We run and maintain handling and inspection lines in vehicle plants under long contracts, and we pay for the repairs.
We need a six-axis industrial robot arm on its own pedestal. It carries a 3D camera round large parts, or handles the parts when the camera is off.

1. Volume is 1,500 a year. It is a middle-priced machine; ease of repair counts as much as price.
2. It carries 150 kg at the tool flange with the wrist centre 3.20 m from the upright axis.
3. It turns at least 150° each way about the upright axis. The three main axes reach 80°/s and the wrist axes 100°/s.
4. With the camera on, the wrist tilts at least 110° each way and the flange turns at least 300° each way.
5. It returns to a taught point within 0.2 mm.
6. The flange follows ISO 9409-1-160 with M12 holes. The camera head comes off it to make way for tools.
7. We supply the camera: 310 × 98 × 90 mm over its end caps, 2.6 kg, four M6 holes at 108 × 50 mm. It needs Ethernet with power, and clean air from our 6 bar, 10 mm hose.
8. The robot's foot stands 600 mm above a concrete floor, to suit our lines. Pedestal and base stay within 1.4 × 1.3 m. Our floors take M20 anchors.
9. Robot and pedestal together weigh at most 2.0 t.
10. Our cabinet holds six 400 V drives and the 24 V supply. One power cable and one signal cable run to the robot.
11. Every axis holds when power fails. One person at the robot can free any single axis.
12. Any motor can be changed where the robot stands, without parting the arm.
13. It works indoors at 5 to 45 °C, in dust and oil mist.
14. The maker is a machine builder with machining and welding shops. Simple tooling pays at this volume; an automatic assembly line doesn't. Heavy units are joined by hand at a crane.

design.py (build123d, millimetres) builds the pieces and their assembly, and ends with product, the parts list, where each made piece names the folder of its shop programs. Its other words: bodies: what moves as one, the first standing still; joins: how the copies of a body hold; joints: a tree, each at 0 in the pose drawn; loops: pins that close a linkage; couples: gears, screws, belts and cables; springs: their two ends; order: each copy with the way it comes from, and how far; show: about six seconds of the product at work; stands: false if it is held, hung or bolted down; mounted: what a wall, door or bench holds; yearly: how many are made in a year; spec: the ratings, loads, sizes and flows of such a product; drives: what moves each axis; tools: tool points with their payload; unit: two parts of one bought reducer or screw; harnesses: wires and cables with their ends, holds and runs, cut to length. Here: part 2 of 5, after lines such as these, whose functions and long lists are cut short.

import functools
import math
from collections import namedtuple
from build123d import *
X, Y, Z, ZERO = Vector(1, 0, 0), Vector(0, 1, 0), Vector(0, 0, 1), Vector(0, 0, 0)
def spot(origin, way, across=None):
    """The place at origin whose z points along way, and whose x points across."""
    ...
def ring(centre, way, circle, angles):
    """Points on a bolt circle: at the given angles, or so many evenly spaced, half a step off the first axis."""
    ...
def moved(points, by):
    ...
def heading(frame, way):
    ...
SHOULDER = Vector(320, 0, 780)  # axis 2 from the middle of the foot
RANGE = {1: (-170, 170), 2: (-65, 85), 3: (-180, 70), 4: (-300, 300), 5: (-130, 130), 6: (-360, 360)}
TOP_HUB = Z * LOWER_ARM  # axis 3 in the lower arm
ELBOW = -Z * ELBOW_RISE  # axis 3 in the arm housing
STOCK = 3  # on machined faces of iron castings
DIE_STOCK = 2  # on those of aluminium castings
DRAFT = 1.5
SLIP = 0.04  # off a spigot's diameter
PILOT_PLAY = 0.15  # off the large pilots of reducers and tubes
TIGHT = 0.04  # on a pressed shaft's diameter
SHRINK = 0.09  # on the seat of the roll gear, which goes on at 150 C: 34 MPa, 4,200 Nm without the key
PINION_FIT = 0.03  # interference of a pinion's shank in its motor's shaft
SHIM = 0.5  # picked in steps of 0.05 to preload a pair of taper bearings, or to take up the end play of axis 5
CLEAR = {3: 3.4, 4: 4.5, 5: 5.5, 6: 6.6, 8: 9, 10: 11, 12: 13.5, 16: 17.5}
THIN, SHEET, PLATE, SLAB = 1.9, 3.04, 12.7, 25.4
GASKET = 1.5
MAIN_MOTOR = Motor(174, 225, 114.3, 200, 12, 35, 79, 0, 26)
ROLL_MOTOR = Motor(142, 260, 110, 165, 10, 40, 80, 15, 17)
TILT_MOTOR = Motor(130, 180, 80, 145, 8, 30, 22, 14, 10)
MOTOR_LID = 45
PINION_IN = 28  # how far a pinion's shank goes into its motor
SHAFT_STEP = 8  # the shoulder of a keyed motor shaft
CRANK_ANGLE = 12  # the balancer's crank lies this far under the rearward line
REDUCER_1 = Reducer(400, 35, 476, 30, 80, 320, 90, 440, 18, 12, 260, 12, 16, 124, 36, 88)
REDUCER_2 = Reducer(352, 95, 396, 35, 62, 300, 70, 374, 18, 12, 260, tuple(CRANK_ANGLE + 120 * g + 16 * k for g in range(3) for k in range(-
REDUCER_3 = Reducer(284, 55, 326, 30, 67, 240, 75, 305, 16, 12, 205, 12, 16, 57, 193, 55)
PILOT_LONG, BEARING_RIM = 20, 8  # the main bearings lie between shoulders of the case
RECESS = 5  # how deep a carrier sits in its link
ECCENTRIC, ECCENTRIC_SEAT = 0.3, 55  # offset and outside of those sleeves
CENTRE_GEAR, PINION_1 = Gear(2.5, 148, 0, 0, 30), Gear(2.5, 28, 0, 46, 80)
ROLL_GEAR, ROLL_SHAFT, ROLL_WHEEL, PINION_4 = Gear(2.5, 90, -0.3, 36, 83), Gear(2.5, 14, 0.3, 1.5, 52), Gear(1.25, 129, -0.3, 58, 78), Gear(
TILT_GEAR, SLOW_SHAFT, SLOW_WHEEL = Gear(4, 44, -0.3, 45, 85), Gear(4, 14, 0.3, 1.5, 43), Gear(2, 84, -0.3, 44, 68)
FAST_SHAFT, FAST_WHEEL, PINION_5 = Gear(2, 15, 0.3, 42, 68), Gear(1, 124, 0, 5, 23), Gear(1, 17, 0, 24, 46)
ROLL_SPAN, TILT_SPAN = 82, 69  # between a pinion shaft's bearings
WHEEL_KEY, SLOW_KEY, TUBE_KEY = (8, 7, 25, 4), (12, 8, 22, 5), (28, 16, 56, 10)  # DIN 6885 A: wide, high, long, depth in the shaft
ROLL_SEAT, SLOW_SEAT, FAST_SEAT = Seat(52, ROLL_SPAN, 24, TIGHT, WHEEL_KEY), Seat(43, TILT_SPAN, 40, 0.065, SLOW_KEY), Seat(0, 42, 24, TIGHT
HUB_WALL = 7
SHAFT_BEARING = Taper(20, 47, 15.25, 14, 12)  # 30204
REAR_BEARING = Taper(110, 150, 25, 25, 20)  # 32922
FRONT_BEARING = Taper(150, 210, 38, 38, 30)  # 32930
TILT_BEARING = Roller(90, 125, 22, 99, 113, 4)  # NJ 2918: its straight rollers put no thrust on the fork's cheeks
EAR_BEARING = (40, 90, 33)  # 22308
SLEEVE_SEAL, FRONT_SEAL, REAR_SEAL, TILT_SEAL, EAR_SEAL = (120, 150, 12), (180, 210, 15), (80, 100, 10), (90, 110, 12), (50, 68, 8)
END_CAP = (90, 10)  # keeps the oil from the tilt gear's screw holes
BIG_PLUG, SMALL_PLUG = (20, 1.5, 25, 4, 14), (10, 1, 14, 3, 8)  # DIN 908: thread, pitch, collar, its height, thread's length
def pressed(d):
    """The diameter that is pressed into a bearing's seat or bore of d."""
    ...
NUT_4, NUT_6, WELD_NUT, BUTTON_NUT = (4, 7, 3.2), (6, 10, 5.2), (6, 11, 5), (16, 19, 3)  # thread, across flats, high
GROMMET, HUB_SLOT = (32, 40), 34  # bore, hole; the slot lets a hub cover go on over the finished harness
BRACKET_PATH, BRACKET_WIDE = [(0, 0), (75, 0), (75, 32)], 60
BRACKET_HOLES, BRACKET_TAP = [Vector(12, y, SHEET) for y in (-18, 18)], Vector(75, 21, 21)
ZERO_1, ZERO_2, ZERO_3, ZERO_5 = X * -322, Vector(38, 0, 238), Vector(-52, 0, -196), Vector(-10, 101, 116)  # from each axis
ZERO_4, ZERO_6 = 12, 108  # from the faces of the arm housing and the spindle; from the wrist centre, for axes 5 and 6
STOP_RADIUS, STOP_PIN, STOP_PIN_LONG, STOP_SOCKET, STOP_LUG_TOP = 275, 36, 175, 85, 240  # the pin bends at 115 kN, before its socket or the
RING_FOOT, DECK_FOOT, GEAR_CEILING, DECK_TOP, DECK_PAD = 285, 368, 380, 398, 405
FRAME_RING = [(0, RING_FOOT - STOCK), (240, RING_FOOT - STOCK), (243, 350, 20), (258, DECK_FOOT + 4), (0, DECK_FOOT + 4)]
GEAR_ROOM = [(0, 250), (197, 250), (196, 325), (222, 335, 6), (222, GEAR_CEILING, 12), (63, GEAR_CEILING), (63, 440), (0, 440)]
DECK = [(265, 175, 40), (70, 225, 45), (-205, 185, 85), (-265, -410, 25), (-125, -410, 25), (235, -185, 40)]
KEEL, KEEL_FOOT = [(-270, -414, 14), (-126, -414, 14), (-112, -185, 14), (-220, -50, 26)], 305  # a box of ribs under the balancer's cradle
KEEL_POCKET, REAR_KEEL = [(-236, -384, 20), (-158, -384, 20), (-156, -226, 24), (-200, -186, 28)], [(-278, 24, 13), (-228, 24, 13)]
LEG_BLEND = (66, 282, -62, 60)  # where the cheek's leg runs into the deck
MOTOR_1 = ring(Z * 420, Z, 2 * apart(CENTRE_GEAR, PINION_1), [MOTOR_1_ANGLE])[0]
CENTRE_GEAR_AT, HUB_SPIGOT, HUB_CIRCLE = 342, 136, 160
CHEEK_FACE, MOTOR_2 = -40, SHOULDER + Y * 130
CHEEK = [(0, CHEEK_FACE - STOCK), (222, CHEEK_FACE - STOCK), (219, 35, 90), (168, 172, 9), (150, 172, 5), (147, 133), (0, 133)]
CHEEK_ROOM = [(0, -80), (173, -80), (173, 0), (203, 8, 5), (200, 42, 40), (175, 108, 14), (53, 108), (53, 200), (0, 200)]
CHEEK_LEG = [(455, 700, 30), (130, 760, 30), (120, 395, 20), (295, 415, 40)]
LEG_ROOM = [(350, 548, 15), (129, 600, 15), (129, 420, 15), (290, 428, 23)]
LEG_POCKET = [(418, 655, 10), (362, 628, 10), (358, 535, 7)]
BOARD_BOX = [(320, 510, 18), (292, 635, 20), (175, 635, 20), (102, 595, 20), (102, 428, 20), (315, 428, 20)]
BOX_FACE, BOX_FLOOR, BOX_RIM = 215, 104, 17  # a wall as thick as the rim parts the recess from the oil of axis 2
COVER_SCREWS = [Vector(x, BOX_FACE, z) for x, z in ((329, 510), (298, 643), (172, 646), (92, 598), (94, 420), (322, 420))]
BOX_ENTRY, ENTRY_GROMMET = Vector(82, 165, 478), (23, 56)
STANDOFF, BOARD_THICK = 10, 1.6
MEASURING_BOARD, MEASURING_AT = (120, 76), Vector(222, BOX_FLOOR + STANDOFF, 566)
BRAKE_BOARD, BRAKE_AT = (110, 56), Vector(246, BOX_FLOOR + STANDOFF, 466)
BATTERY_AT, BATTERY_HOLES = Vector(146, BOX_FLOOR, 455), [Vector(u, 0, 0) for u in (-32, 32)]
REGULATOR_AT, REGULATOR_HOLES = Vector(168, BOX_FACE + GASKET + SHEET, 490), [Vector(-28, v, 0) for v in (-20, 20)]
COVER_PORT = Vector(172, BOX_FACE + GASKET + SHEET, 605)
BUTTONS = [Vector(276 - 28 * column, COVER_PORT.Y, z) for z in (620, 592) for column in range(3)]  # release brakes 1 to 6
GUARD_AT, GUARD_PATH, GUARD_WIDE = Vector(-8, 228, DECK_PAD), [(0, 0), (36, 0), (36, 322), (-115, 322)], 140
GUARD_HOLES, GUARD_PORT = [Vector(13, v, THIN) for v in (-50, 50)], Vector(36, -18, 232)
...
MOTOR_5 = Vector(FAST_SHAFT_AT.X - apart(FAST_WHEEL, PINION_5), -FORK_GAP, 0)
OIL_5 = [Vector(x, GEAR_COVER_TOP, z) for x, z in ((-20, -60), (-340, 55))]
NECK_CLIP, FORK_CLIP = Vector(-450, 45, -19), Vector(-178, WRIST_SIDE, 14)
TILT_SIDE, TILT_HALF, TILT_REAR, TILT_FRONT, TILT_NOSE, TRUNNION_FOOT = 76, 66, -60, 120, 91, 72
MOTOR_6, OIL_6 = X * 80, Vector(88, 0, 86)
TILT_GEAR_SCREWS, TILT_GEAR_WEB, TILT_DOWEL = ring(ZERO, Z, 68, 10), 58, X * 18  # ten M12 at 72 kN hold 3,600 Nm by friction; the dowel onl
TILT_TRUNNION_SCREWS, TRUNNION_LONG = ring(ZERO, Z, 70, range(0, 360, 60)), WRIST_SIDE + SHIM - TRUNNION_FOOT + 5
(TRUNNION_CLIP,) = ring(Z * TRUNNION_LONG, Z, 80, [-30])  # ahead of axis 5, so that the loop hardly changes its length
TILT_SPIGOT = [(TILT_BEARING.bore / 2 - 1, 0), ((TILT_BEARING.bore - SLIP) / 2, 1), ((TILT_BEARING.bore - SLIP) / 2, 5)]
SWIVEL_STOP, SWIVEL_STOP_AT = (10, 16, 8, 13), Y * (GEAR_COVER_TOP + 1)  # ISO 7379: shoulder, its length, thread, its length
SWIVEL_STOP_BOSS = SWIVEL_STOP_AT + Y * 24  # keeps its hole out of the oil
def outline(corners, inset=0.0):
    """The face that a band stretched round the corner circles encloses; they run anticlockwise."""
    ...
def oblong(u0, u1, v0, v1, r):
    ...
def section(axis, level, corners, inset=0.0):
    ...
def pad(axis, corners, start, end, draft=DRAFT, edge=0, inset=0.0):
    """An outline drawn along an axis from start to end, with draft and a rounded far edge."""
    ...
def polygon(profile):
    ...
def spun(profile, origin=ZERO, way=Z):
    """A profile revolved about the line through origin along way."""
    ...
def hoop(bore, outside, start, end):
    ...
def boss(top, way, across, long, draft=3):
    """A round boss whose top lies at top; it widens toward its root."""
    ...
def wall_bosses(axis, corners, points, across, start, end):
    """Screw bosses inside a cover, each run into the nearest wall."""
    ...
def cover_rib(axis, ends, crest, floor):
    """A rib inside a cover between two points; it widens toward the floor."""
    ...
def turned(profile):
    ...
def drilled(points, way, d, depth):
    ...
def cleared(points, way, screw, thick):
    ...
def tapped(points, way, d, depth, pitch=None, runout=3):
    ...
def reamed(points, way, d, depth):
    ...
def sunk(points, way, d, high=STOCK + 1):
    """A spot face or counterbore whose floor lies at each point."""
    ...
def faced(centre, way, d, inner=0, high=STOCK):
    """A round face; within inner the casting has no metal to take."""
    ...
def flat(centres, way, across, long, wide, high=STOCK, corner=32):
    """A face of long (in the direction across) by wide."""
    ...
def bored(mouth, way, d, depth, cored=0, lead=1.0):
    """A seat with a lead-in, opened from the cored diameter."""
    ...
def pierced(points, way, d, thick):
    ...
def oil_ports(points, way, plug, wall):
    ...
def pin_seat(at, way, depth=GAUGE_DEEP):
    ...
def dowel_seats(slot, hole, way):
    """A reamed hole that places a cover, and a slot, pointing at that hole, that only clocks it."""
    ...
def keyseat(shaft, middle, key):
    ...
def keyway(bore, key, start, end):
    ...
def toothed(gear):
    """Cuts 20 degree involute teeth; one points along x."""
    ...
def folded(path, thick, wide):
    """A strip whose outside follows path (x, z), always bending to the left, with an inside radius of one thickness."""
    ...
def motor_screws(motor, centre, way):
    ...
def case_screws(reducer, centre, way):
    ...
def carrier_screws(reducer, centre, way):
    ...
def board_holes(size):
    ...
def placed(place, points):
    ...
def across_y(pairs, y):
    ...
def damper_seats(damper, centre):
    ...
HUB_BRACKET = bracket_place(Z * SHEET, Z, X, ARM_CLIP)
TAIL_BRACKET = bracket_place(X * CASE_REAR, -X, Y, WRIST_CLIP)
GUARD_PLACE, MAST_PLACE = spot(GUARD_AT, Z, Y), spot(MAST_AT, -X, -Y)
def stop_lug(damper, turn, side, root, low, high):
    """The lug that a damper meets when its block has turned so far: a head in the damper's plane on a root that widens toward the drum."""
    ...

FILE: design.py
@functools.cache
def frame_body():
    with BuildPart() as body:
        add(spun(FRAME_RING))
        add(pad("z", DECK, DECK_FOOT, DECK_TOP, 3, 8))
        add(spun(CHEEK, SHOULDER, Y))
        add(pad("y", CHEEK_LEG, CHEEK_FACE + 4, 162, edge=10) - spun(hoop(0, 310, 120, 180), SHOULDER, Y))
        add(pad("y", BOARD_BOX, 90, BOX_FACE + STOCK, 0))
        add(pad("y", oblong(95, 300, 380, 420, 15), 100, 208, 0))
        add(pad("y", LIFTING_LUG, -25, 10, edge=5))
        add(boss(MOTOR_1 - Z * 112, -Z, 128, 70))  # round the pinion
        add(pad("z", oblong(MOTOR_1.X - 91, MOTOR_1.X + 91, MOTOR_1.Y - 91, MOTOR_1.Y + 91, 18), DECK_TOP - 10, MOTOR_1.Z + STOCK))
        for side in (-1, 1):  # the balancer's cradle
            add(pad("y", CRADLE, PIVOT.Y + side * CRADLE_IN, PIVOT.Y + side * (CRADLE_OUT + STOCK), edge=8))
        add([pad("y", oblong(*rib, 384, CRADLE_RIB_TOP, 10), PIVOT.Y - CRADLE_IN - 5, PIVOT.Y + CRADLE_IN + 5, 0) for rib in CRADLE_RIBS])
        add(pad("z", KEEL, DECK_FOOT + 4, KEEL_FOOT, edge=4) - pad("z", KEEL_POCKET, KEEL_FOOT - 1, DECK_FOOT + 5))
        add(pad("z", REAR_KEEL, DECK_FOOT + 4, KEEL_FOOT + 3, edge=4))
        add(pad("z", [(ZERO_1.X, 0, 15), (-240, 0, 30)], KEEL_FOOT + 15, KEEL_FOOT - 5, edge=3))
        add(pad("z", oblong(*LEG_BLEND, 24), DECK_TOP - 2, DECK_TOP + 16, 48))
        add([Pos(SHOULDER) * stop_lug(DAMPER_2, DAMPER_2.angle + end + side * OVERRUN, side, 170, -34, 14) for side, end in zip((-1, 1), RANGE[2])])
        add([boss(STOP_BOSS, -Z, 72, 105, DRAFT), boss(STOP_SCREW, X, 20, 10), pad("z", oblong(230, 268, -28, 28, 4), 372, STOP_BOSS.Z + 4, 0)])
        add(boss(Z * DECK_PAD, Z, 176, 14))
        add([boss(p + Z * 2, Z, 34, 14) for p in OIL_1 + moved(placed(GUARD_PLACE, GUARD_HOLES), -Z * THIN)])
        add(boss(DECK_CLIP + X * 12, Z, 46, 14))
        add(MAST_PLACE * pad("z", oblong(-4, 44, -34, 34, 6), -12, 0, 0))
        add(boss(LEG_CLIP - Z * 12, -X, 46, 12))
    return body.part


@functools.cache
def frame_room():
    with BuildPart() as room:
        add(spun(GEAR_ROOM))
        add(spun(hoop(0, 106, -98, 40), MOTOR_1))
        add(spun(CHEEK_ROOM, SHOULDER, Y) - pad("y", BOARD_BOX, BOX_FACE, BOX_FLOOR - BOX_RIM, 0, 8))
        add([boss(p - Y * MOTOR_2_BOSS[1], -Y, MOTOR_2_BOSS[0], 20) for p in motor_screws(MAIN_MOTOR, MOTOR_2, Y)], mode=Mode.SUBTRACT)
        add(pad("y", GUTTER, 10, GUTTER_END, 0, 4))
        add(pad("y", LEG_ROOM, -80, BOX_FLOOR - 15, 0, 10) - spun(hoop(0, 448, -90, 100), SHOULDER, Y))
        add(pad("y", LEG_POCKET, 200, 125, 0, 5) - boss(DRAIN_2 + Y * 2, Y, 36, 40))
        add(pad("y", BOARD_BOX, BOX_FACE + 40, BOX_FLOOR + 2, 0, inset=BOX_RIM))
        add(spun(hoop(0, ENTRY_GROMMET[1], -30, 30), BOX_ENTRY, X))
    return room.part


def make_frame():
    cheek = SHOULDER + Y * CHEEK_FACE
    standoffs = placed(spot(MEASURING_AT - Y * STANDOFF, Y), board_holes(MEASURING_BOARD)) + placed(spot(BRAKE_AT - Y * STANDOFF, Y), board_holes(BRAKE_BOARD))
    guard = moved(placed(GUARD_PLACE, GUARD_HOLES), -Z * THIN)
    with BuildPart() as part:
        add(frame_body())
        add(frame_room(), mode=Mode.SUBTRACT)
        # axis 1
        faced(Z * RING_FOOT, -Z, 490, 388)
        bored(Z * RING_FOOT, -Z, REDUCER_1.pilot, PILOT_LONG + 2, 392)
        tapped(case_screws(REDUCER_1, Z * RING_FOOT, -Z), -Z, 12, 24)
        bored(Z * GEAR_CEILING, -Z, SLEEVE_SEAL[1], SLEEVE_SEAL[2], 126)
        flat([MOTOR_1 + Y * 8], Z, X, 230, 200)
        bored(MOTOR_1, Z, MAIN_MOTOR.pilot, 8, 106)
        tapped(motor_screws(MAIN_MOTOR, MOTOR_1, Z), Z, 12, 25)
        sunk([STOP_BOSS + Z * STOP_SOCKET], -Z, STOP_PIN, STOP_SOCKET + 1)
        cleared([STOP_SCREW], X, 8, 23)
        pin_seat(ZERO_1 + Z * (KEEL_FOOT - 5), -Z, 21)
        # axis 2
        faced(cheek, -Y, 450, 340)
        bored(cheek, -Y, REDUCER_2.pilot, PILOT_LONG + 2, 346)
        tapped(case_screws(REDUCER_2, cheek, -Y), -Y, 12, 24)
        faced(MOTOR_2, Y, 238, 100)
        bored(MOTOR_2, Y, MAIN_MOTOR.pilot, 8, 106)
        tapped(motor_screws(MAIN_MOTOR, MOTOR_2, Y), Y, 12, 25)
        sunk([FILL_2, DRAIN_2], Y, 28)
        oil_ports([FILL_2], Y, BIG_PLUG, 22)
        oil_ports([DRAIN_2], Y, BIG_PLUG, DRAIN_2.Y - GUTTER_END)
        drilled([(LIFTING_LUG[0][0], 10, LIFTING_LUG[0][1] + 4)], Y, 18, 36)
        pin_seat(SHOULDER + ZERO_2 - Y * 25, -Y, 36)
        # balancer pivots
        for way in (Y, -Y):
            faced(PIVOT + way * CRADLE_OUT, way, 92)
            reamed([PIVOT + way * CRADLE_OUT], way, TRUNNION_BUSH[0], CRADLE_OUT - CRADLE_IN + 3)
            tapped(ring(PIVOT + way * CRADLE_OUT, way, TRUNNION_CIRCLE, 4), way, 6, 15)
        # board recess, guard and clips
        flat([(210, BOX_FACE, 536)], Y, X, 290, 268)
        tapped(COVER_SCREWS, Y, 6, 15)
        sunk(standoffs, Y, 10, 3)
        tapped(standoffs, Y, 3, 8)
        tapped(placed(spot(BATTERY_AT + Y * 2, Y), BATTERY_HOLES), Y, 4, 10)
        sunk(OIL_1 + guard, Z, 38)
        oil_ports(OIL_1, Z, BIG_PLUG, 25)
        tapped(guard + [DECK_CLIP], Z, 6, 14)
        tapped(placed(MAST_PLACE, moved(BRACKET_HOLES, -Z * SHEET)) + [LEG_CLIP], -X, 6, 20)
    return part.part


def make_stop_pin():
    r = STOP_PIN / 2 - 0.1
    with BuildPart() as part:
        turned([(0, -STOP_PIN_LONG), (r - 2, -STOP_PIN_LONG), (r, 2 - STOP_PIN_LONG), (r, -1), (r - 1, 0), (0, 0)])
        tapped([(r, 0, STOP_SCREW.Z - STOP_BOSS.Z - STOP_SOCKET)], X, 8, 18)
    return part.part


def make_centre_gear():
    r, tip = HUB_SPIGOT / 2, tip_radius(CENTRE_GEAR)
    with BuildPart() as part:
        turned([(r + 1, 0), (tip, 0), (tip, CENTRE_GEAR.end), (170, CENTRE_GEAR.end), (165, 12), (r, 12), (r, 1)])
        cleared(ring(Z * 12, Z, HUB_CIRCLE, 6), Z, 8, 12)
        toothed(CENTRE_GEAR)
    return part.part


def make_pinion_1():
    r, tip, g = MAIN_MOTOR.shaft / 2, tip_radius(PINION_1), PINION_1
    with BuildPart() as part:
        turned([(r + 1, SHAFT_STEP), (27, SHAFT_STEP), (28, SHAFT_STEP + 1), (28, g.start), (tip, g.start), (tip, g.end), (r, g.end), (r, SHAFT_STEP + 1)])
        keyway(MAIN_MOTOR.shaft, motor_key(MAIN_MOTOR), SHAFT_STEP, g.end)
        toothed(g)
    return part.part


def make_pinion_washer():
    with BuildPart() as part:
        turned([(5.5, 0), (24, 0), (24, 4), (23, 5), (5.5, 5)])
    return part.part


def board_cover_place(y):
    return spot(Y * y, -Y)


def make_board_cover():
    inward = board_cover_place(REGULATOR_AT.Y).inverse()
    with BuildPart() as part:
        extrude(outline(BOARD_BOX), SHEET)
        pierced([(p.X, p.Z, SHEET) for p in COVER_SCREWS], Z, 7, SHEET)
        pierced(placed(inward, [COVER_PORT]), -Z, 20, SHEET)
        pierced(placed(inward, BUTTONS), -Z, BUTTON_NUT[0] + 0.3, SHEET)
        pierced(placed(inward * spot(REGULATOR_AT, Y), REGULATOR_HOLES), -Z, CLEAR[4], SHEET)
    return part.part


def make_board_gasket():
    with BuildPart() as part:
        extrude(outline(BOARD_BOX) - outline(BOARD_BOX, BOX_RIM), GASKET)
        pierced([(p.X, p.Z, GASKET) for p in COVER_SCREWS], Z, 7, GASKET)
    return part.part


def make_cable_guard():
    with BuildPart() as part:
        folded(GUARD_PATH, THIN, GUARD_WIDE)
        pierced(GUARD_HOLES, Z, 7, THIN)
        pierced([GUARD_PORT], X, GROMMET[1], THIN)
    return part.part


def bare_board(size):
    with BuildPart() as part:
        with BuildSketch():
            Rectangle(*size)
            with Locations(*board_holes(size)):
                Circle(1.6, mode=Mode.SUBTRACT)
        extrude(amount=BOARD_THICK)
    return part.part


def make_measuring_board():
    return bare_board(MEASURING_BOARD)


def make_brake_board():
    return bare_board(BRAKE_BOARD)


# ================================================================ motor covers
def lid_outline(motor):
    half, cut = motor.side / 2 - 12, motor.side * 0.15
    return [(u * a, v * b, 12) for u, v in ((1, 1), (-1, 1), (-1, -1), (1, -1)) for a, b in ((half, half - cut), (half - cut, half))[:: u * v]]


def lid_screws(motor):
    return ring(ZERO, Z, motor.side - 26, [0, 90, 180, 270])


def lid_body(motor):
    return pad("z", lid_outline(motor), -DIE_STOCK, MOTOR_LID, 2, 6)


def lid_room(motor):
    with BuildPart() as room:
        add(pad("z", lid_outline(motor), -DIE_STOCK - 1, MOTOR_LID - 4, 2, 3, 4))
        add(wall_bosses("z", lid_outline(motor), lid_screws(motor), 14, -4, MOTOR_LID), mode=Mode.SUBTRACT)
    return room.part


def motor_cover(motor):
    with BuildPart() as part:
        add(lid_body(motor))
        add(lid_room(motor), mode=Mode.SUBTRACT)
        flat([ZERO], -Z, X, motor.side + 10, motor.side + 10, DIE_STOCK)
        cleared(lid_screws(motor), -Z, 5, 35)
        sunk(moved(lid_screws(motor), Z * 35), Z, 10, MOTOR_LID - 34)
    return part.part


def cover_gasket(corners, rim, holes, d):
    with BuildPart() as part:
        extrude(outline(corners) - outline(corners, rim), GASKET)
        add([spun(hoop(0, d + 11, 0, GASKET), p) for p in holes])
        extrude(outline(corners), GASKET, mode=Mode.INTERSECT)
        pierced(moved(holes, Z * GASKET), Z, d, GASKET)
    return part.part


def make_main_motor_gasket():
    return cover_gasket(lid_outline(MAIN_MOTOR), 8, lid_screws(MAIN_MOTOR), 6)


def make_roll_motor_gasket():
    return cover_gasket(lid_outline(ROLL_MOTOR), 8, lid_screws(ROLL_MOTOR), 6)


def make_main_motor_cover():
    return motor_cover(MAIN_MOTOR)


def make_roll_motor_cover():
    return motor_cover(ROLL_MOTOR)


# ================================================================ balancer
@functools.cache
def can_body():
    with BuildPart() as body:
        add(spun(CAN_SKIN))
        add([boss(way * (TRUNNION_FACE + STOCK), way, 92, 45, 8) for way in (Y, -Y)])
        eye = [(CAN_EYE.X, CAN_EYE.Z, 19), (160, CAN_EYE.Z + 32, 8), (160, CAN_EYE.Z - 32, 8)]
        add([pad("y", eye, 0, side * 11, 3) for side in (-1, 1)])
    return body.part


def can_room():
    return spun(CAN_ROOM)

def make_balancer_housing():
    with BuildPart() as part:
        add(can_body())
        add(can_room(), mode=Mode.SUBTRACT)
        faced(Z * CAN_REAR, -Z, 400, 316, 2 * STOCK)
        tapped(moved(REAR_SCREWS, Z * CAN_REAR), -Z, 10, 22)
        faced(Z * CAN_NOSE, Z, 216, 88, 2 * STOCK)
        bored(Z * CAN_NOSE, Z, 100, 36, 92)
        tapped(moved(GUIDE_SCREWS, Z * CAN_NOSE), Z, 10, 21)
        for way in (Y, -Y):
            faced(way * TRUNNION_FACE, way, 100)
            bored(way * TRUNNION_FACE, way, TRUNNION_BUSH[1], TRUNNION_BUSH[2])
        drilled([CAN_EYE + Y * 11], Y, 20, 23)  # lifting eye
    return part.part


def make_rear_plate():
    with BuildPart() as part:
        extrude(outline([(p.X * 0.88, p.Y * 0.88, 38) for p in REAR_SCREWS]), PLATE)
        pierced(moved(REAR_SCREWS, Z * PLATE), Z, 11.5, PLATE)
        pierced([Z * PLATE], Z, PRESS_PORT, PLATE)
        tapped(PORT_SCREWS, -Z, 10, PLATE + 4)
        tapped(SIGN_SCREWS, -Z, 4, 9)
    return part.part


def make_port_cover():
    with BuildPart() as part:
        add(spun(hoop(0, PORT_COVER, 0, SHEET)))
        pierced(moved(PORT_SCREWS, Z * SHEET), Z, CLEAR[10], SHEET)
    return part.part


def make_warning_sign():
    with BuildPart() as part:
        extrude(outline(oblong(*SIGN)), THIN)
        pierced(moved(SIGN_SCREWS, Z * THIN), Z, CLEAR[4], THIN)
    return part.part


def make_piston():
    with BuildPart() as part:
        turned(PISTON)
        cleared(moved(PISTON_SCREWS, Z * PISTON[0][1]), -Z, 12, 25)
    return part.part


def make_rod_guide():
    with BuildPart() as part:
        turned(GUIDE)
        cleared(moved(GUIDE_SCREWS, Z * 18), Z, 10, 18)
    return part.part


def make_piston_rod():
    r = (ROD_BUSH[0] - SLIP) / 2
    with BuildPart() as part:
        turned([(0, 0), (r - 1, 0), (r, 1), (r, ROD_LONG - 2), (r - 1, ROD_LONG), (0, ROD_LONG)])
        tapped(PISTON_SCREWS, -Z, 12, 24)
        tapped([Z * ROD_LONG], Z, EAR_THREAD[0], EAR_THREAD[2] + 4, EAR_THREAD[1])
    return part.part


@functools.cache
def ear_body():
    side, end = EAR_HALF + STOCK, -EAR_NECK - EAR_THREAD[2]
    with BuildPart() as body:
        add(spun([(0, -side), (EAR_EYE - 1, -side), (EAR_EYE, 0), (EAR_EYE - 1, side), (0, side)], ZERO, Y))
        add(spun([(0, end - 3), (21, end - 2), (21, -EAR_NECK - 3), (26, -EAR_NECK - 2), (26, -50), (0, -50)]))
    return body.part


def ear_room():
    return spun(hoop(0, 60, -60, 60), ZERO, Y)


def ear_shank():
    r, end = EAR_THREAD[0] / 2, -EAR_NECK - EAR_THREAD[2]
    return [(0, end), (r - 2, end), (r, end + 2), (r, -EAR_NECK - 5), (r - 1.5, -EAR_NECK - 5), (r - 1.5, -EAR_NECK), (28, -EAR_NECK)]


def make_link_ear():
    with BuildPart() as part:
        add(ear_body())
        add(ear_room(), mode=Mode.SUBTRACT)
        add(spun(ear_shank() + [(28, -140), (0, -140)]), mode=Mode.SUBTRACT)
        for way in (-Y, Y):
            faced(way * EAR_HALF, way, 130, 56)
        bored(Y * EAR_HALF, Y, EAR_BEARING[1], EAR_HALF + EAR_BEARING[2] / 2, 60)
        bored(-Y * EAR_BEARING[2] / 2, Y, EAR_SEAL[1], 11, 60, 0.5)
        tapped(placed(spot(Y * EAR_HALF, Y), EAR_SCREWS), Y, 5, 11)
    return part.part


def make_ear_cover():
    r, bore = (EAR_BEARING[1] - SLIP) / 2, EAR_SEAL[1] / 2
    with BuildPart() as part:
        turned([(bore + 0.5, -10), (r - 0.5, -10), (r, -9.5), (r, 0), (60, 0), (60, 4), (bore + 0.5, 4), (bore, 3.5), (bore, -9.5)])
        cleared(moved(EAR_SCREWS, Z * 4), Z, 5, 4)
    return part.part


def make_ear_spacer():
    bore, r, long = EAR_BEARING[0] / 2 + 0.05, EAR_SEAL[0] / 2, FORK_HALF - EAR_BEARING[2] / 2 - EAR_FLOAT
    with BuildPart() as part:
        turned([(bore, 0), (r - 1, 0), (r, 1), (r, long - 1.5), (r - 1, long), (bore + 0.3, long), (bore, long - 0.3)])
    return part.part


def flanged_pin(d, long, circle, count, step=()):
    r, rim = d / 2, circle / 2 + 7
    with BuildPart() as part:
        turned([(0, -long), (r - 1, -long), (r, 2 - long), *(step or [(r, 0)]), (rim, 0), (rim, 5), (rim - 1, 6), (0, 6)])
        cleared(ring(Z * 6, Z, circle, count), Z, 6, 6)
    return part.part


EAR_SHAFT_AT = Vector(EAR_PIN.X, -272, EAR_PIN.Z)


def make_ear_shaft():
    d, land, step = EAR_BEARING[0] - 0.01, (EAR_SEAL[0] - 0.02) / 2, EAR_SHAFT_AT.Y - EAR_PIN.Y + EAR_BEARING[2] / 2 + EAR_FLOAT
    return flanged_pin(d, 144, EAR_SHAFT_CIRCLE, 3, [(d / 2, step), (land - 1, step), (land, step + 2), (land, 0)])


def make_trunnion_pin():
    return flanged_pin(TRUNNION_BUSH[0] - SLIP, CRADLE_OUT - TRUNNION_FACE + TRUNNION_BUSH[2] - 0.3, TRUNNION_CIRCLE, 4)


def coil(spring, left=False):
    """A spring with ground ends; its end coils have the pitch of the others"""
    wire, outside, coils = spring
    pitch = SPRING_FITTED / (coils + 1)
    path = Edge.make_helix(pitch, SPRING_FITTED + wire / 2, (outside - wire) / 2, -Z * wire / 4, lefthand=left)
    with BuildPart() as part:
        with BuildSketch(Plane(path @ 0, z_dir=path % 0)):
            Circle(wire / 2)
        sweep(path=Wire([path.trim(k / 24, (k + 1) / 24) for k in range(24)]), is_frenet=True)
        add(pad("z", oblong(-outside, outside, -outside, outside, 1), 0, SPRING_FITTED, 0), mode=Mode.INTERSECT)
    return part.part


def make_outer_spring():
    return coil(OUTER_SPRING)


def make_inner_spring():
    return coil(INNER_SPRING, left=True)


# ================================================================ lower arm
def halved(rows):
    """Twice as many rows, with the corners between them cut."""
    return [rows[0], *([u + (v - u) * share for u, v in zip(a, b)] for a, b in zip(rows, rows[1:]) for share in (0.25, 0.75)), rows[-1]]


def arm_beam(wall=0):
    """The box section between the hubs, or with wall the room inside it."""
    faces = []
    for along, rear, front, left, right, slope in halved(halved(ARM_ROWS)):
        rear, front, left, right, r = rear + 1.15 * wall, front - wall, left - wall, right + wall, 24 - wall
        corners = [(front, ARM_PARTING), (front - 14, left, r), (rear + slope - wall / 2, left, r), (rear, ARM_PARTING), (rear + 8, right, r), (front - 8, right, r)]
        faces.append(Pos(0, 0, along) * polygon(corners))
    with BuildPart() as beam:
        loft(faces)
    return beam.part


def damper_top(damper):
    return damper.level + damper.across / 2 + 1


def damper_block(damper, centre, root):
    corners = oblong(-damper.half, damper.half, damper.radius - 40, damper.radius + damper.across, 12)
    return Pos(centre) * Rot(0, damper.angle, 0) * pad("y", corners, root, damper_top(damper), 0, 4)


def damper_room(damper, centre, root):
    corners = oblong(DAMPER_WALL - damper.half, damper.half - DAMPER_WALL, damper.radius - 22, damper.radius + damper.across - 12, 8)
    return Pos(centre) * Rot(0, damper.angle, 0) * pad("y", corners, root, damper.level + 8, 0)


@functools.cache
def arm_body():
    with BuildPart() as body:
        add(arm_beam())
        add(spun(hoop(0, 316, -220, -160), TOP_HUB, Y), mode=Mode.SUBTRACT)
        add(spun(LOW_HUB, ZERO, Y))
        add(spun(HIGH_HUB, TOP_HUB, Y))
        add([damper_block(DAMPER_2, ZERO, -138), damper_block(DAMPER_3, TOP_HUB, -190)])
        add([boss(p, Y, 26, 16, 15) for p in ARM_BOSSES])
        add(pad("x", oblong(ARM_PAD.Y - 35, ARM_PAD.Y + 45, ARM_PAD.Z - 45, ARM_PAD.Z + 45, 24), ARM_PAD.X - 15, ARM_PAD.X + 22, 25, 5))  # seat for a hose holder
    return body.part


@functools.cache
def arm_room():
    long, wide = ARM_WINDOW
    with BuildPart() as room:
        add(arm_beam(ARM_WALL))
        add([spun(hoop(0, 400, -330, -100), ZERO, Y), spun(hoop(0, 290, -360, -160), TOP_HUB, Y), spun(hoop(0, 340, -222, -160), TOP_HUB, Y)], mode=Mode.SUBTRACT)
        add(spun(LOW_ROOM, ZERO, Y))
        add(spun(HIGH_ROOM, TOP_HUB, Y))
        add([damper_room(DAMPER_2, ZERO, -160), damper_room(DAMPER_3, TOP_HUB, -210)])
        add(spun(hoop(0, 108, -110, 80), EAR_PIN, Y), mode=Mode.SUBTRACT)  # the lugs of the balancer's shaft
        add(spun(hoop(0, 88, -190, -80), EAR_PIN, Y))
        add(Rot(0, -CRANK_ANGLE, 0) * pad("z", oblong(-300, -105, PIVOT.Y - FORK_HALF, EAR_PAD.Y + 4, 8), -260, 260, 0))  # the ear and its rod swing here
        add(boss(EAR_PAD - Y * STOCK, -Y, 46, 10), mode=Mode.SUBTRACT)
        add([Pos(x, 0, z) * Rot(0, WINDOW_LEAN, 0) * pad("y", oblong(-wide / 2, wide / 2, -long / 2, long / 2, 32), -160, -90, 0) for x, z in ARM_WINDOWS])
    return room.part


def hub_screws(centre, cover):
    return ring(centre, -Y, 2 * cover - 22, [45, 135, 225, 315])


def make_lower_arm():
    with BuildPart() as part:
        add(arm_body())
        add(arm_room(), mode=Mode.SUBTRACT)
        for hub, reducer, seat, wall, side, cover in ((ZERO, REDUCER_2, LOW_SEAT, LOW_WALL, LOW_SIDE, LOW_COVER), (TOP_HUB, REDUCER_3, TOP_SEAT, TOP_WALL, TOP_SIDE, TOP_COVER)):
            bored(hub + Y * seat, Y, reducer.carrier, RECESS, reducer.carrier - 100)
            faced(hub + Y * side, -Y, 2 * cover + 20, 2 * cover - 50)
            cleared(carrier_screws(reducer, hub + Y * (seat - RECESS), -Y), Y, 16, 30)
            sunk(carrier_screws(reducer, hub + Y * wall, -Y), -Y, 26)
            tapped(hub_screws(hub + Y * side, cover), -Y, 6, 17)
        faced(EAR_SHAFT_AT, -Y, 84, high=2)
        reamed([EAR_SHAFT_AT], -Y, EAR_SEAL[0], 43)
        sunk([EAR_PAD], -Y, EAR_SEAL[0] - 1)
        reamed([EAR_SHAFT_AT], -Y, EAR_BEARING[0], 145)
        tapped(ring(EAR_SHAFT_AT, -Y, EAR_SHAFT_CIRCLE, 3), -Y, 6, 14)
        for damper, hub in ((DAMPER_2, ZERO), (DAMPER_3, TOP_HUB)):
            for seat in damper_seats(damper, hub):
                tapped([seat.position], heading(seat, Z), 8, DAMPER_WALL + 3)
        tapped(ARM_BOSSES, Y, 8, 18)
        for hub, at, damper in ((ZERO, ZERO_2, DAMPER_2), (TOP_HUB, ZERO_3, DAMPER_3)):
            pin_seat(hub + at + Y * damper_top(damper), Y, 11)
    return part.part


def hub_cover(radius):
    with BuildPart() as part:
        add(spun(hoop(GROMMET[1], 2 * radius, 0, SHEET)))
        Box(radius, HUB_SLOT, SHEET, align=(Align.MIN, Align.CENTER, Align.MIN), mode=Mode.SUBTRACT)
        pierced(ring(Z * SHEET, Z, 2 * radius - 22, 4), Z, 7, SHEET)
        pierced(moved(placed(HUB_BRACKET, BRACKET_HOLES), -Z * SHEET), Z, 7, SHEET)
    return part.part


def make_shoulder_cover():
    return hub_cover(LOW_COVER)


def make_elbow_cover():
    return hub_cover(TOP_COVER)


def angle_bracket(path, tap, way):
    with BuildPart() as part:
        folded(path, SHEET, BRACKET_WIDE)
        pierced(BRACKET_HOLES, Z, 7, SHEET)
        pierced([tap], way, 8, SHEET)
    return part.part


def make_clip_bracket():
    return angle_bracket(BRACKET_PATH, BRACKET_TAP, X)


def make_mast_bracket():
    return angle_bracket(MAST_PATH, MAST_TAP, -X)


# ================================================================ arm housing and axis 4
def housing_barrel(wall=0):
    with BuildPart() as barrel:
        loft([section("x", x, oblong(-half, half, low, high, r), wall) for x, half, low, high, r in HOUSING_ROWS], ruled=True)
    return barrel.part


@functools.cache
def housing_body():
    with BuildPart() as body:
        add(housing_barrel())
        add(spun(HOUSING_NOSE, ZERO, X))
        add(spun(ELBOW_DRUM, ELBOW, Y))
        add(pad("x", GEAR_CASE, CASE_JOINT - STOCK, CASE_FRONT + STOCK, edge=9))
        add([Pos(ELBOW) * stop_lug(DAMPER_3, DAMPER_3.angle - end + side * OVERRUN, side, 105, -126, -84) for side, end in zip((1, -1), RANGE[3])])
        add(Pos(ELBOW) * pad("y", [(ZERO_3.X, ZERO_3.Z, 24), (-5, -140, 18), (-75, -125, 18)], -110, -62, edge=6))  # carries the zero seat of axis 3
        add(pad("x", oblong(ELBOW_CLIP.Y - 12, -85, ELBOW_CLIP.Z - 32, ELBOW_CLIP.Z + 14, 8), HOUSING_FRONT - 26, HOUSING_FRONT + STOCK, 0))
        add(pad("y", oblong(TAIL_CLIP.X - 15, TAIL_CLIP.X + 15, TAIL_CLIP.Z - 36, -135, 10), TAIL_CLIP.Y - 22, TAIL_CLIP.Y + 2, 0))
    return body.part


def case_room(start, end, wall):
    """The oil room of the axis-4 gears, less the bosses of the joint's screws and dowels."""
    way = math.copysign(1, start - end)
    with BuildPart() as room:
        add(pad("x", GEAR_CASE, start, end, edge=4, inset=wall))
        add(wall_bosses("x", GEAR_CASE, CASE_SCREWS + CASE_DOWELS, 21, start + way, end - way), mode=Mode.SUBTRACT)
    return room.part


@functools.cache
def housing_room():
    across, top = MOTOR_4_BOSS[0], CASE_FRONT - MOTOR_4_BOSS[1]
    taps = sorted(motor_screws(ROLL_MOTOR, MOTOR_4 - X * MOTOR_4_BOSS[1], X), key=lambda p: p.Y)
    with BuildPart() as room:
        add(pad("x", oblong(-100, 100, -92, 144, 36), -108, 92, 0))
        add(spun(hoop(0, 350, -140, -56), ELBOW, Y), mode=Mode.SUBTRACT)
        add(spun(HOUSING_BORE, ZERO, X))
        add(spun(ELBOW_ROOM, ELBOW, Y))
        add(case_room(CASE_JOINT - STOCK - 1, CASE_FLOOR, 10))
        add([boss(p, -X, across, CASE_FLOOR + 1 - top, DRAFT) for p in taps[:2]] + wall_bosses("x", GEAR_CASE, taps[2:], across, top, CASE_FLOOR + 1), mode=Mode.SUBTRACT)
    return room.part


def make_arm_housing():
    side, shaft = ELBOW + Y * HOUSING_SIDE, Vector(CASE_FLOOR, ROLL_SHAFT_AT.Y, ROLL_SHAFT_AT.Z) + ROLL_OFFSET
    with BuildPart() as part:
        add(housing_body())
        add(housing_room(), mode=Mode.SUBTRACT)
        # axis 3
        faced(side, -Y, 350, 272)
        bored(side, -Y, REDUCER_3.pilot, PILOT_LONG + 2, 278)
        tapped(case_screws(REDUCER_3, side, -Y), -Y, 12, 24)
        flat([MOTOR_3], Y, X, 200, 182, corner=26)
        bored(MOTOR_3, Y, MAIN_MOTOR.pilot, 8, 106)
        tapped(motor_screws(MAIN_MOTOR, MOTOR_3, Y), Y, 12, 25)
        sunk(OIL_3, Y, 28)
        oil_ports(OIL_3, Y, BIG_PLUG, 41)
        pin_seat(ELBOW + ZERO_3 - Y * 110, -Y, 49)
        # axis 4
        pin_seat((HOUSING_FRONT - ZERO_4, 0, HOUSING_NOSE[3][0]), Z)
        flat([(HOUSING_FRONT, -20, 0)], X, Y, 330, 280, 17)
        bored(X * HOUSING_FRONT, X, FRONT_BEARING.outside, HOUSING_FRONT - FRONT_CUP, 192)
        flat([MOTOR_4 + Y * 10], X, Y, 166, 192, corner=26)
        bored(MOTOR_4, X, ROLL_MOTOR.pilot, 5)
        bored(MOTOR_4 - X * 5, X, motor_journal(ROLL_MOTOR) + 5, 17, lead=0)
        tapped(motor_screws(ROLL_MOTOR, MOTOR_4, X), X, 10, 24)
        flat([(CASE_JOINT, 80, 10)], -X, Y, 440, 340)
        bored(X * CASE_FLOOR, -X, REAR_BEARING.outside, REAR_CUP - CASE_FLOOR, 136)
        bored(shaft, -X, ECCENTRIC_SEAT, ROLL_SHAFT_AT.X + SHAFT_BEARING.wide - CASE_FLOOR, lead=0.5)
        tapped(CASE_SCREWS, -X, 8, 19)
        reamed(CASE_DOWELS, -X, 8, 12)
        tapped([(-135, y, HOUSING_ROWS[0][3]) for y in (-45, 45)], Z, 12, 20)  # for extra equipment
        tapped([ELBOW_CLIP], X, 6, 14)
        sunk([TAIL_CLIP - Z * 10], Y, 50)
        tapped([TAIL_CLIP], Y, 6, 14)
    return part.part


CAP_TAPS, TAIL_TAPS = placed(spot(X * CASE_REAR, -X), CAP_SCREWS), moved(placed(TAIL_BRACKET, BRACKET_HOLES), X * SHEET)


@functools.cache
def case_cover_body():
    with BuildPart() as body:
        add(pad("x", GEAR_CASE, CASE_JOINT + DIE_STOCK, CASE_REAR - DIE_STOCK, 2, 10))
        add(wall_bosses("x", GEAR_CASE, CASE_SCREWS, 12, CASE_JOINT - 17, CASE_REAR - 3), mode=Mode.SUBTRACT)  # flutes for the screw heads
    return body.part


@functools.cache
def case_cover_room():
    with BuildPart() as room:
        add(case_room(CASE_JOINT + DIE_STOCK + 1, CASE_REAR + 7, 8))
        add([boss((-270, ROLL_SHAFT_AT.Y, ROLL_SHAFT_AT.Z), X, 72, 30), boss(X * -284, X, 116, 15)] + [boss(p + X * 14, X, 34, 12) for p in OIL_4], mode=Mode.SUBTRACT)
        add([boss(p + X * 17, X, 22, 12) for p in CAP_TAPS + TAIL_TAPS], mode=Mode.SUBTRACT)  # keep these holes blind
        add([cover_rib("x", (ROLL_SHAFT_AT, ROLL_SHAFT_AT + (Y * 250).rotate(Axis.X, angle)), CASE_RIB_CREST, CASE_REAR) for angle in CASE_RIBS], mode=Mode.SUBTRACT)
        add(boss((-280, ROLL_SHAFT_AT.Y, ROLL_SHAFT_AT.Z), -X, 48, 15))
        add(boss(X * (CASE_REAR - DIE_STOCK), -X, 86, 25))
    return room.part


def make_gear_case_cover():
    with BuildPart() as part:
        add(case_cover_body())
        add(case_cover_room(), mode=Mode.SUBTRACT)
        flat([(CASE_JOINT, 80, 10)], X, Y, 440, 340, DIE_STOCK)
        bored(Vector(-270, ROLL_SHAFT_AT.Y, ROLL_SHAFT_AT.Z) + ROLL_OFFSET, X, ECCENTRIC_SEAT, -270 - ROLL_SHAFT_AT.X + ROLL_SPAN + SHAFT_BEARING.wide + SHIM, lead=0.5)
        cleared(CASE_SCREWS, X, 8, 15)
        dowel_seats(*CASE_DOWELS, X)
        flat([(CASE_REAR, 80, 10)], -X, Y, 440, 340, DIE_STOCK)
        bored(X * CASE_REAR, -X, REAR_SEAL[1], REAR_SEAL[2], 86)
        sunk(moved(CASE_SCREWS, -X * 15), -X, 14, 48)
        oil_ports(OIL_4, -X, BIG_PLUG, 14)
        tapped(CAP_TAPS, -X, 5, 9)
        tapped(TAIL_TAPS, -X, 6, 11)
    return part.part


def cap_body():
    r, high, edge = CAP_SKIN
    return spun([(0, 0), (CAP_BRIM, 0), (CAP_BRIM - 0.1, CAP_WALL), (r, CAP_WALL, 1), (r - 4, high, edge), (0, high)])


def cap_room():
    r, high, edge = CAP_SKIN
    return spun([(0, -1), (r - CAP_WALL + 0.2, -1), (r - 4 - CAP_WALL, high - CAP_WALL, edge - CAP_WALL), (0, high - CAP_WALL)])


def cap_openings():
    """The cable's slot and the screw holes."""
    return [pad("z", oblong(-140, -52, -27, 27, 20), CAP_SKIN[1] + 1, 0)] + [boss(p, -Z, 5.5, CAP_WALL + 1, 2) for p in CAP_SCREWS]


def make_cable_cap():
    with BuildPart() as part:
        add(cap_body())
        add([cap_room(), *cap_openings()], mode=Mode.SUBTRACT)
    return part.part


def tip_radius(gear):
    return gear.module * (gear.teeth / 2 + 1 + gear.shift)


TUBE_KEY_AT = (ROLL_GEAR_AT + NUT_FACE) / 2


def make_roll_spindle():
    (thread, _, start, end), seat = NUT_THREAD, (ROLL_GEAR_BORE + SHRINK) / 2
    nose, rear, front, seal, cone = REAR_SEAL[0] / 2, pressed(REAR_BEARING.bore) / 2, pressed(FRONT_BEARING.bore) / 2, FRONT_SEAL[0] / 2, FRONT_CUP + FRONT_BEARING.wide
    with BuildPart() as part:
        turned([(31, CASE_REAR + 2), (nose - 1.5, CASE_REAR + 2), (nose, CASE_REAR + 4), (nose, start), (thread / 2 - 2, start), (thread / 2, start + 2), (thread / 2, end), (thread / 2 - 1.5, end), (thread / 2 - 1.5, end + 5),
                (seat - 1, end + 5), (seat, end + 6), (seat, ROLL_GEAR_AT), (rear - 0.5, ROLL_GEAR_AT), (rear, ROLL_GEAR_AT + 1), (rear, REAR_CUP + 4), (rear - 1, REAR_CUP + 12), (rear - 1, 100), (front - 3, FRONT_CUP - 6), (front, FRONT_CUP - 1), (front, cone),
                (seal - 1.5, cone), (seal, cone + 3), (seal, JOINT_1 - 24), (TUBE_FLANGE, JOINT_1 - 24), (TUBE_FLANGE, JOINT_1), (TUBE_SPIGOT / 2 + 1, JOINT_1), (TUBE_SPIGOT / 2, JOINT_1 - 1), (TUBE_SPIGOT / 2, JOINT_1 - 6),
                (72, JOINT_1 - 6), (60, 200), (60, 170), (41, 100), (41, -120), (31, -150)])
        tapped(moved(TUBE_SCREWS, Z * JOINT_1), Z, 12, 28)
        pin_seat(TUBE_DOWEL + Z * JOINT_1, Z, 12)
        keyseat(ROLL_GEAR_BORE, TUBE_KEY_AT, TUBE_KEY)
        pin_seat((TUBE_FLANGE, 0, JOINT_1 - ZERO_4), X)
    return part.part


def make_roll_gear():
    g, r, tip, nut = ROLL_GEAR, ROLL_GEAR_BORE / 2, tip_radius(ROLL_GEAR), ROLL_GEAR_AT - NUT_FACE
    with BuildPart() as part:
        turned([(r + 1, 0), (66, 0), (70, 4), (70, g.start), (tip, g.start), (tip, g.end), (98, g.end), (95, nut), (r, nut), (r, 1)])
        keyway(ROLL_GEAR_BORE, TUBE_KEY, 0, nut)
        toothed(g)
    return part.part


def pinion_shaft(gear, seat, span):
    journal, r, tip, end = pressed(SHAFT_BEARING.bore) / 2, (seat.bore + seat.tight) / 2, tip_radius(gear), SHAFT_BEARING.cone
    with BuildPart() as part:
        turned([(0, -end), (journal - 1, -end), (journal, 1 - end), (journal, 0), (r - 0.5, 0), (r, 0.5), (r, gear.start), (tip, gear.start), (tip, gear.end), (r, gear.end),
                (r, span - 0.5), (r - 0.5, span), (journal, span), (journal, span + end - 1), (journal - 1, span + end), (0, span + end)])
        keyseat(seat.bore, (seat.start + seat.end) / 2, seat.key)
        toothed(gear)
    return part.part


def wheel(gear, seat):
    r, hub, tip, start, end = seat.bore / 2, seat.bore / 2 + HUB_WALL, tip_radius(gear), seat.start, seat.end
    with BuildPart() as part:
        turned([(r + 0.5, start), (hub, start), (hub, gear.start), (tip, gear.start), (tip, gear.end), (hub, gear.end), (hub, end), (r + 0.5, end), (r, end - 0.5), (r, start + 0.5)])
        keyway(seat.bore, seat.key, start, end)
        toothed(gear)
    return part.part


def stub_pinion(gear, motor):  # pressed into the motor's shaft
    r, tip, foot = (motor.socket + PINION_FIT) / 2, tip_radius(gear), motor.out - PINION_IN
    with BuildPart() as part:
        turned([(0, foot), (r - 0.5, foot), (r, foot + 1.5), (r, gear.start), (tip, gear.start), (tip, gear.end), (0, gear.end)])
        toothed(gear)
    return part.part


def make_eccentric_sleeve():  # a shaft's pair is pressed in at the angle at which a trial mesh gave MESH_PLAY; so small an offset is self-locking
    r, long, rough = (ECCENTRIC_SEAT + TIGHT) / 2, SHAFT_BEARING.cup, SHAFT_BEARING.outside - 3
    with BuildPart() as part:
        turned([(rough / 2, 0), (r - 0.4, 0), (r, 1), (r, long), (rough / 2, long)])
        bored((ECCENTRIC, 0, long), Z, SHAFT_BEARING.outside, long + 0.5, rough - 1, 0.5)
    return part.part


def make_roll_pinion_shaft():
    return pinion_shaft(ROLL_SHAFT, ROLL_SEAT, ROLL_SPAN)


def make_roll_wheel():
    return wheel(ROLL_WHEEL, ROLL_SEAT)


def make_pinion_4():  # its flanks are ground 0.028 fuller at the free end, which bends away from the wheel; drawn straight
    return stub_pinion(PINION_4, ROLL_MOTOR)


def tube_profile(long, rear_thick):
    """A cast tube with a spigot and a flange behind, and a flange and a recess in front."""
    r, bore, spigot, rim, back = TUBE_RADIUS, TUBE_RADIUS - TUBE_WALL, TUBE_SPIGOT / 2, TUBE_FLANGE, long - FLANGE_THICK
    return [(bore, -5), (spigot - 1, -5), (spigot - PILOT_PLAY / 2, -4), (spigot - PILOT_PLAY / 2, 0), (rim - 1, 0), (rim, 1), (rim, rear_thick - 2), (rim - 2, rear_thick), (r + 3, rear_thick), (r + 3, rear_thick + 4), (r, rear_thick + 22),
            (r, back - 22), (r + 3, back - 4), (r + 3, back), (rim - 2, back), (rim, back + 2), (rim, long - 1), (rim - 1, long), (spigot + 1, long), (spigot, long - 1), (spigot, long - 6), (bore, long - 6)]


def tube_dowels(long):
    reamed([TUBE_DOWEL], -Z, 8, 12)
    reamed([TUBE_DOWEL + Z * long], Z, 8, 12)

def make_arm_tube():
    long = JOINT_2 - JOINT_1
    with BuildPart() as part:
        turned(tube_profile(long, FLANGE_THICK))
        tube_dowels(long)
        cleared(TUBE_SCREWS, -Z, 12, FLANGE_THICK)
        cleared(moved(TUBE_SCREWS, Z * long), Z, 12, FLANGE_THICK)
    return part.part


def make_arm_extension():
    long = JOINT_3 - JOINT_2
    with BuildPart() as part:
        turned(tube_profile(long, 50))
        tube_dowels(long)
        tapped(TUBE_SCREWS, -Z, 12, 27)
        tapped([EXTENSION_CLIP], -X, 6, 14)
        tapped([FLANK_CLIP], Y, 6, 14)
        cleared(moved(TUBE_SCREWS, Z * long), Z, 12, FLANGE_THICK)
    return part.part


# ================================================================ wrist
@functools.cache
def fork_body():
    x, wide, high, edge = WRIST_ROWS[-1]
    with BuildPart() as body:
        with BuildSketch(Plane.XZ):
            Circle(WRIST_HALF)
            Rectangle(-x, high, align=(Align.MAX, Align.CENTER))
        extrude(amount=wide / 2, both=True)
        fillet([e for e in body.edges() if abs(e.center().Y) > wide / 2 - 1 and e.center().X > x + 1], edge)
        loft([section("x", x, oblong(-w / 2, w / 2, -h / 2, h / 2, r)) for x, w, h, r in WRIST_ROWS])
        add(spun([(0, -STOCK), (TUBE_FLANGE + 1, -STOCK), (TUBE_FLANGE + 1, 24, 5), (100, 34), (0, 34)], X * WRIST_REAR, X))
    return body.part


@functools.cache
def fork_room():
    with BuildPart() as room:
        extrude(Plane.XZ * polygon(WRIST_THROAT), FORK_GAP, both=True)
        add([boss(way * FORK_BOSS, -way, 136, 20, 8) for way in (Y, -Y)], mode=Mode.SUBTRACT)
        add(spun(hoop(0, 102, -160, 160), ZERO, Y))
        add(pad("y", WRIST_ROOM, STOCK - FORK_GAP, 102, 0, 8))
        add(pad("y", WRIST_WINDOW, 90, 160, 0))
        add(spun(hoop(0, 160, -60, 95), X * WRIST_REAR, X))
        add(pad("z", oblong(NECK_CLIP.X - 14, NECK_CLIP.X + 14, NECK_CLIP.Y - 22, NECK_CLIP.Y + 2, 4), -110, 8, 0), mode=Mode.SUBTRACT)  # carries a cable clip
    return room.part


def make_wrist_fork():
    rear = spot(X * WRIST_REAR, X)
    with BuildPart() as part:
        add(fork_body())
        add(fork_room(), mode=Mode.SUBTRACT)
        faced(X * WRIST_REAR, -X, 244, 154)
        bored(X * WRIST_REAR, -X, TUBE_SPIGOT, 6, 160)
        tapped(placed(rear, TUBE_SCREWS), -X, 12, 21)
        reamed(placed(rear, [TUBE_DOWEL]), -X, 8, 12)
        for way in (Y, -Y):
            flat([way * WRIST_SIDE - X * 195], way, X, 640, 250, STOCK + 1)
            bored(way * WRIST_SIDE, way, TILT_BEARING.outside, TILT_BEARING.wide, 102)
            bored(way * (WRIST_SIDE - TILT_BEARING.wide), way, TILT_SEAL[1], 15, 102, 0.5)
        flat([MOTOR_5], Y, X, 136, 136, corner=26)
        bored(MOTOR_5, Y, TILT_MOTOR.pilot, 5, lead=0)
        tapped(across_y(CABLE_COVER_SCREWS, WRIST_SIDE), Y, 6, 24)
        sunk([NECK_CLIP + Z * 9], Y, 44)
        tapped([NECK_CLIP, FORK_CLIP], Y, 6, 14)
        pin_seat(ZERO_5, Z)
        for shaft in (SLOW_SHAFT_AT, FAST_SHAFT_AT):
            bored(shaft + TILT_OFFSET, -Y, ECCENTRIC_SEAT, SHAFT_BEARING.wide, lead=0.5)
        bored((MOTOR_5.X, -WRIST_SIDE, 0), -Y, 44, 18, lead=0)
        tapped(motor_screws(TILT_MOTOR, MOTOR_5, Y), Y, 8, 12)
        tapped(across_y(GEAR_COVER_SCREWS, -WRIST_SIDE), -Y, 6, 14)
        reamed(across_y(GEAR_COVER_DOWELS, -WRIST_SIDE), -Y, 8, 12)
    return part.part


def make_centring_ring():  # between extension and wrist
    r, back = (TUBE_SPIGOT - PILOT_PLAY) / 2, BULKHEAD_PORT.Z - BULKHEAD
    with BuildPart() as part:
        turned([(0, back), (r - 1, back), (r, back + 1), (r, 5), (r - 1, 6), (82, 6), (82, BULKHEAD_PORT.Z), (0, BULKHEAD_PORT.Z)])
        drilled([BULKHEAD_PORT], Z, GROMMET[1], BULKHEAD + 1)
    return part.part


def cable_cover_shell(wall, foot):
    levels = [(foot, wall), (CABLE_COVER_SEAT - wall / 2, wall + 1), (CABLE_COVER_TOP - wall, 32 + wall / 2)]
    with BuildPart() as shell:
        loft([section("y", y, WRIST_COVER, inset) for y, inset in levels], ruled=True)
        fillet([e for y, _ in levels[1:] for e in shell.edges() if abs(e.center().Y - y) < 0.01], 12 - wall)
    return shell.part


@functools.cache
def cable_cover_body():
    return cable_cover_shell(0, WRIST_SIDE + GASKET - DIE_STOCK)


@functools.cache
def cable_cover_room():
    with BuildPart() as room:
        add(cable_cover_shell(7, WRIST_SIDE - DIE_STOCK))
        add(wall_bosses("y", WRIST_COVER, across_y(WRIST_RIM, 0), 19, WRIST_SIDE - 3, CABLE_COVER_TOP), mode=Mode.SUBTRACT)
        add([boss(p, -Y, 18, 55, DRAFT) for p in across_y(CABLE_COVER_SCREWS[len(WRIST_RIM) :], WRIST_SIDE - 3)], mode=Mode.SUBTRACT)
    return room.part


def make_wrist_cable_cover():
    foot = WRIST_SIDE + GASKET
    with BuildPart() as part:
        add(cable_cover_body())
        add(cable_cover_room(), mode=Mode.SUBTRACT)
        flat([(-195, foot, 0)], -Y, X, 630, 230, DIE_STOCK)
        cleared(across_y(CABLE_COVER_SCREWS, foot), -Y, 6, CABLE_COVER_SEAT - foot)
        sunk(across_y(CABLE_COVER_SCREWS, CABLE_COVER_SEAT), Y, 13, CABLE_COVER_TOP - CABLE_COVER_SEAT + 1)
    return part.part


def make_wrist_gasket():
    with BuildPart() as part:
        extrude(outline(WRIST_COVER) - outline(WRIST_WINDOW), GASKET)
        pierced([Z * GASKET], Z, 170, GASKET)
        pierced([(FORK_CLIP.X, FORK_CLIP.Z / 2, GASKET)], Z, 38, GASKET)
        pierced([(x, z, GASKET) for x, z in CABLE_COVER_SCREWS], Z, 7, GASKET)
    return part.part


@functools.cache
def gear_cover_body():
    return pad("y", WRIST_COVER, DIE_STOCK - WRIST_SIDE, GEAR_COVER_TOP, 2, 20)


@functools.cache
def gear_cover_room():
    with BuildPart() as room:
        add(pad("y", WRIST_COVER, DIE_STOCK + 1 - WRIST_SIDE, GEAR_COVER_TOP + 8, 2, 12, 8))
        add(wall_bosses("y", WRIST_COVER, across_y(GEAR_COVER_SCREWS + GEAR_COVER_DOWELS, 0), 17, 4 - WRIST_SIDE, GEAR_COVER_TOP), mode=Mode.SUBTRACT)
        add([boss((p.X, GEAR_COVER_BOSS, 0), Y, 72, 21) for p in (SLOW_SHAFT_AT, FAST_SHAFT_AT)] + [boss(p + Y * 11, Y, 22, 10) for p in OIL_5], mode=Mode.SUBTRACT)
        add(boss(SWIVEL_STOP_BOSS, Y, 20, 20), mode=Mode.SUBTRACT)
        add([cover_rib("y", moved((Z * WRIST_HALF, -Z * WRIST_HALF), p + X * x), GEAR_RIB_CREST, GEAR_COVER_TOP) for p in (SLOW_SHAFT_AT, FAST_SHAFT_AT) for x in GEAR_RIBS], mode=Mode.SUBTRACT)
        add([boss((p.X, GEAR_COVER_BOSS - 11, 0), -Y, 48, 15) for p in (SLOW_SHAFT_AT, FAST_SHAFT_AT)])
    return room.part


def make_wrist_gear_cover():
    with BuildPart() as part:
        add(gear_cover_body())
        add(gear_cover_room(), mode=Mode.SUBTRACT)
        flat([(-195, -WRIST_SIDE, 0)], Y, X, 630, 230, DIE_STOCK)
        for shaft in (SLOW_SHAFT_AT, FAST_SHAFT_AT):
            bored(Vector(shaft.X, GEAR_COVER_BOSS, 0) + TILT_OFFSET, Y, ECCENTRIC_SEAT, GEAR_COVER_BOSS + WRIST_SIDE + TILT_SPAN + SHAFT_BEARING.wide + SHIM, lead=0.5)
        cleared(across_y(GEAR_COVER_SCREWS, -WRIST_SIDE), Y, 6, -WRIST_SIDE - GEAR_COVER_SEAT)
        dowel_seats(*across_y(GEAR_COVER_DOWELS, -WRIST_SIDE), Y)
        sunk(across_y(GEAR_COVER_SCREWS, GEAR_COVER_SEAT), -Y, 13, GEAR_COVER_SEAT - GEAR_COVER_TOP + 1)
        sunk(moved(OIL_5, Y) + [SWIVEL_STOP_AT], -Y, 16, 2)
        oil_ports(moved(OIL_5, Y), -Y, SMALL_PLUG, 10)
        tapped([SWIVEL_STOP_AT], -Y, SWIVEL_STOP[2], SWIVEL_STOP[3] + 2)
    return part.part


def make_tilt_gear():  # its hub is the tilt housing's right trunnion
    g, r, tip, cone = TILT_GEAR, pressed(TILT_BEARING.bore) / 2, tip_radius(TILT_GEAR), WRIST_SIDE - TRUNNION_FOOT
    cap, floor = END_CAP[0] / 2, g.end - END_CAP[1]
    with BuildPart() as part:
        turned([(0, 0), *TILT_SPIGOT, (r, 6), (r, cone), (52, cone), (52, g.start), (tip, g.start), (tip, g.end), (cap + 1, g.end), (cap, g.end - 1), (cap, floor), (cap - 1, floor), (cap - 1, TILT_GEAR_WEB), (0, TILT_GEAR_WEB)])
        cleared(moved(TILT_GEAR_SCREWS, Z * TILT_GEAR_WEB), Z, 12, TILT_GEAR_WEB)
        reamed([TILT_DOWEL], -Z, 8, 13)
        toothed(g)
    return part.part


def make_cable_trunnion():
    r, cone = pressed(TILT_BEARING.bore) / 2, WRIST_SIDE + SHIM - TRUNNION_FOOT
    with BuildPart() as part:
        turned([(24, 0), *TILT_SPIGOT, (r, 6), (r, cone), (52, cone), (52, cone + 4), (51, TRUNNION_LONG), (27, TRUNNION_LONG), (24, cone)])
        cleared(TILT_TRUNNION_SCREWS, -Z, 8, 36)
        sunk(moved(TILT_TRUNNION_SCREWS, Z * 36), Z, 14, 13)
        tapped([TRUNNION_CLIP], Z, 6, 14)
    return part.part


def make_slow_pinion_shaft():
    return pinion_shaft(SLOW_SHAFT, SLOW_SEAT, TILT_SPAN)


def make_fast_pinion_shaft():
    return pinion_shaft(FAST_SHAFT, FAST_SEAT, TILT_SPAN)


def make_slow_wheel():
    return wheel(SLOW_WHEEL, SLOW_SEAT)


def make_fast_wheel():
    return wheel(FAST_WHEEL, FAST_SEAT)


def make_pinion_5():
    return stub_pinion(PINION_5, TILT_MOTOR)


@functools.cache
def tilt_body():
    with BuildPart() as body:
        add(pad("x", oblong(-TILT_SIDE - STOCK, TILT_SIDE + STOCK, -TILT_HALF, TILT_HALF, 22), TILT_REAR - STOCK, 92, 0, 8))
        add(spun([(0, 76), (TILT_NOSE, 76, 5), (TILT_NOSE, TILT_FRONT + STOCK), (0, TILT_FRONT + STOCK)], ZERO, X))
    return body.part


@functools.cache
def tilt_room():
    with BuildPart() as room:
        add(pad("x", oblong(-55, 55, -55, 55, 14), TILT_REAR - 50, MOTOR_6.X - STOCK, 0))
        add(spun([(0, 70), (36, 70), (36, 99), (69, 99), (69, 170), (0, 170)], ZERO, X))
    return room.part
